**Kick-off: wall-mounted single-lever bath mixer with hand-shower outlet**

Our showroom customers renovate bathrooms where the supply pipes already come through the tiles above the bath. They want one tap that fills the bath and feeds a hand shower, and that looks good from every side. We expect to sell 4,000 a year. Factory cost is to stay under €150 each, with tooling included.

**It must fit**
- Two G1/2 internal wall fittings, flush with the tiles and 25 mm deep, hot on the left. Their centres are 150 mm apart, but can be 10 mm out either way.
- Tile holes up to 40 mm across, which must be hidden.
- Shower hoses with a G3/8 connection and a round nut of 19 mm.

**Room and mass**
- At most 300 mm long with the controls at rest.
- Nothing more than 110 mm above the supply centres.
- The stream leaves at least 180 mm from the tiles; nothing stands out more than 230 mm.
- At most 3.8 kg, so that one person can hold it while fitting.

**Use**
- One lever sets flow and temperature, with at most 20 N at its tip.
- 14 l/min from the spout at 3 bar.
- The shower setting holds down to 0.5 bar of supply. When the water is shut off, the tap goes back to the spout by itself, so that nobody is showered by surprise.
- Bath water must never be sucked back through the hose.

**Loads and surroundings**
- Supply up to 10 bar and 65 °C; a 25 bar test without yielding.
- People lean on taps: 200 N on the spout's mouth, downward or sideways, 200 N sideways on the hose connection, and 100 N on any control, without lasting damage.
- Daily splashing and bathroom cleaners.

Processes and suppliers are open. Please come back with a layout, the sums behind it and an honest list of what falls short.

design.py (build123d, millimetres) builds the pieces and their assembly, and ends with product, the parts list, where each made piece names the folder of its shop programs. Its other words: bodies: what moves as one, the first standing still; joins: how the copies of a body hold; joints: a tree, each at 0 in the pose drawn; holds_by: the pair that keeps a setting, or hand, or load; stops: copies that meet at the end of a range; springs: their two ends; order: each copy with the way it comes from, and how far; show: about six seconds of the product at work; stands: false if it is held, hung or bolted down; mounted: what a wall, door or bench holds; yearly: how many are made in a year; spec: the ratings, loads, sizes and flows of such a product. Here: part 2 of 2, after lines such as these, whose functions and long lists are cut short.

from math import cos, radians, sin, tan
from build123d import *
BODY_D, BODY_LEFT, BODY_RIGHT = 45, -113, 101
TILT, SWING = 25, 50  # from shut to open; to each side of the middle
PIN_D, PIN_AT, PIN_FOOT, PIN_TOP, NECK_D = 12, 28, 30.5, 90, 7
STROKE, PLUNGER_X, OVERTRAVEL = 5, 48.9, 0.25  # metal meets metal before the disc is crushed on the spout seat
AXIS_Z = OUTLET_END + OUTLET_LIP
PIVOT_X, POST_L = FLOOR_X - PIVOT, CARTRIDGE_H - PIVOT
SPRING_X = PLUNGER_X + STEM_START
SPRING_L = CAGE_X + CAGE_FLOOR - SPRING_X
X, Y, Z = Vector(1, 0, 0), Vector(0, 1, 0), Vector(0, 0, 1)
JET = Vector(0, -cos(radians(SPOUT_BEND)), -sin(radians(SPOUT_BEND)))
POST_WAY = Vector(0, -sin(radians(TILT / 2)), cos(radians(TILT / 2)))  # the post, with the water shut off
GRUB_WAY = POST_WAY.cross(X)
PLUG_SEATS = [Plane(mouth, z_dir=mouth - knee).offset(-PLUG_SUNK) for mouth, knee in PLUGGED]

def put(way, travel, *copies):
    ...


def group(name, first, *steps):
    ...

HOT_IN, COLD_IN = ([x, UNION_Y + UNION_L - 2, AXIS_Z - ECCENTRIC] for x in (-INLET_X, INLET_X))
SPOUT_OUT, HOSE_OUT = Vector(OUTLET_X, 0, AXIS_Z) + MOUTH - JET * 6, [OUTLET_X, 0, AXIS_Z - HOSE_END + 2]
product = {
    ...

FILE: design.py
    "joints": [  # the lever's friction and end stops are those of the discs and housing inside the cartridge
        {"name": "temperature", "type": "hinge", "on": "frame", "moves": "carrier", "at": [PIVOT_X, 0, AXIS_Z], "axis": X, "range": [-SWING, SWING],
         "holds_by": ["Cartridge carrier-1", "Cartridge body-1"]},
        {"name": "flow", "type": "hinge", "on": "carrier", "moves": "handle", "at": [PIVOT_X, 0, AXIS_Z], "axis": -Y, "range": [0, TILT],
         "holds_by": ["Cartridge post-1", "Cartridge carrier-1"]},
        {"name": "shower", "type": "slide", "on": "frame", "moves": "diverter", "at": [BODY_RIGHT, 0, AXIS_Z], "axis": X, "range": [0, STROKE]},
    ],
    "stops": [{"joint": "shower", "at": 0, "between": ["Valve disc-1", "Body-1"]},
              {"joint": "shower", "at": STROKE, "between": ["Valve disc-1", "Diverter cage-1"]}],
    "springs": [{"copy": "Diverter spring-1", "from": ["diverter", [SPRING_X, 0, AXIS_Z]], "to": ["frame", [SPRING_X + SPRING_L, 0, AXIS_Z]]}],
    "order": [  # threaded pieces turn as they go in, and O-rings are stretched over their lands
        {"put": ["Body-1"]},
        *[s for n, seat in enumerate(PLUG_SEATS, 1) for s in (
            group(f"plug {n}", f"Channel plug-{n}", put(-seat.z_dir, 12, f"Plug O-ring-{n}")), put(seat.z_dir, 30, f"@plug {n}"))],
        group("cage", "Diverter cage-1", put(-X, 8, "Cage O-ring-1")),
        group("valve", "Plunger-1", put(-X, 12, "Valve disc-1"), put(-X, 8, "Disc washer-1"), put(-X, 6, "Disc nut-1"),
              put(X, 55, "Diverter spring-1"), put(X, 55, "@cage")),
        put(X, 60, "@valve"),
        group("end", "End nipple-1", put(-X, 14, "End O-ring-1", "Rod O-ring-1")),
        put(X, 30, "@end"),
        group("knob", "Diverter knob-1", put(-Z, 10, "Knob screw-1")),  # the screw is tightened later, with the knob pulled out
        put(X, 20, "@knob"),
        put(-X, 40, "Cartridge body-1", "Cartridge seals-1", "Cartridge carrier-1", "Cartridge post-1"),
        group("clamp", "Cartridge nut-1", put(-X, 12, "Cover O-ring-1")),
        put(-X, 45, "@clamp"),
        *[s for n in (1, 2) for s in (
            group(f"inlet {n}", f"Inlet nipple-{n}", put(-Y, 60, f"Union nut-{n}"), put(-Y, 30, f"Saddle sleeve-{n}"), put(-Y, 12, f"Port O-ring-{n}")),
            put(Y, 20, f"@inlet {n}"))],
        group("spigot", "Spout nipple-1", put(Y, 12, "Port O-ring-3"), put(-Y, 8, "Spout O-ring-1")),
        put(-Y, 15, "@spigot"),
        put(-Y, 30, "Spout-1"),
        put(-Z, 10, "Spout screw-1"),
        put(JET, 15, "Aerator-1", "Aerator seal-1"),
        group("outlet", "Shower nipple-1", put(Z, 15, "Check valve-1", "Check valve ring-1"), put(Z, 20, "Port O-ring-4")),
        put(-Z, 25, "@outlet"),
        put(-Z, 15, "Outlet sleeve-1"),
        put(-X, 35, "Cover ring-1"),
        group("lever", "Handle cup-1", put(Z, 15, "Lever pin-1")),
        put((-POST_WAY.Z, 0, -POST_WAY.Y), 25, "@lever"),
        put((-GRUB_WAY.Z, 0, -GRUB_WAY.Y), 30, "Handle screw-1"),
        *[s for n in (1, 2) for s in (group(f"rosette {n}", f"Rosette-{n}", put(Y, 30, f"Rosette O-ring-{n}")), put(Y, 20, f"@rosette {n}"))],
        # On site the unions go into the wall first, and the mixer is screwed to them
        put(Y, 35, "Union gasket-1", "Union gasket-2"),
        put(Y, 35, "Eccentric union-1", "Eccentric union-2"),
    ],

    "show": [
        {"move": {"flow": TILT}, "seconds": 1},
        {"move": {"temperature": SWING}, "seconds": 0.8},
        {"move": {"temperature": -SWING}, "seconds": 1.2},
        {"move": {"temperature": 0}, "seconds": 0.8},
        {"move": {"shower": STROKE}, "seconds": 1},
        {"move": {"flow": 0}, "seconds": 0.9},
        {"move": {"shower": 0}, "seconds": 0.3},
    ],
    "stands": False,
    "mounted": ["Eccentric union-1", "Eccentric union-2"],
    "spec": {
        "mates": [["Eccentric union-1", "G1/2"], ["Eccentric union-2", "G1/2"], ["Shower nipple-1", "G3/8"]],
        "work": [{"drive": "flow", "by": "finger", "out": "flow", "travel": TILT}, {"drive": "shower", "by": "hand", "out": "shower", "travel": STROKE}],
        "loads": [
            {"in": "Body-1", "bar": 25},
            {"joint": "flow", "newtons": 100}, {"joint": "temperature", "newtons": 100}, {"joint": "shower", "newtons": 100},
            {"on": "Lever pin-1", "newtons": 100, "way": -X, "at": [PIVOT_X - PIN_AT, 0, AXIS_Z + PIN_TOP]},
            *[{"on": "Spout-1", "newtons": 200, "way": way, "at": SPOUT_OUT} for way in (-Z, X)],
            {"on": "Diverter knob-1", "newtons": 100, "way": -Z},
            {"on": "Shower nipple-1", "newtons": 200, "way": -Y, "at": HOSE_OUT},
        ],
        "flows": [
            {"of": "water", "bar": 10, "in": HOT_IN, "out": SPOUT_OUT, "open": {"flow": TILT}, "shut": {"flow": 0}, "bore": 6},
            {"of": "water", "bar": 10, "in": COLD_IN, "out": SPOUT_OUT, "open": {"flow": TILT}, "shut": {"flow": TILT, "shower": STROKE}, "bore": 6},
            {"of": "water", "bar": 10, "in": COLD_IN, "out": HOSE_OUT, "open": {"flow": TILT, "shower": STROKE}, "shut": {"flow": TILT, "shower": 0}, "bore": 6},
        ],
    },
}
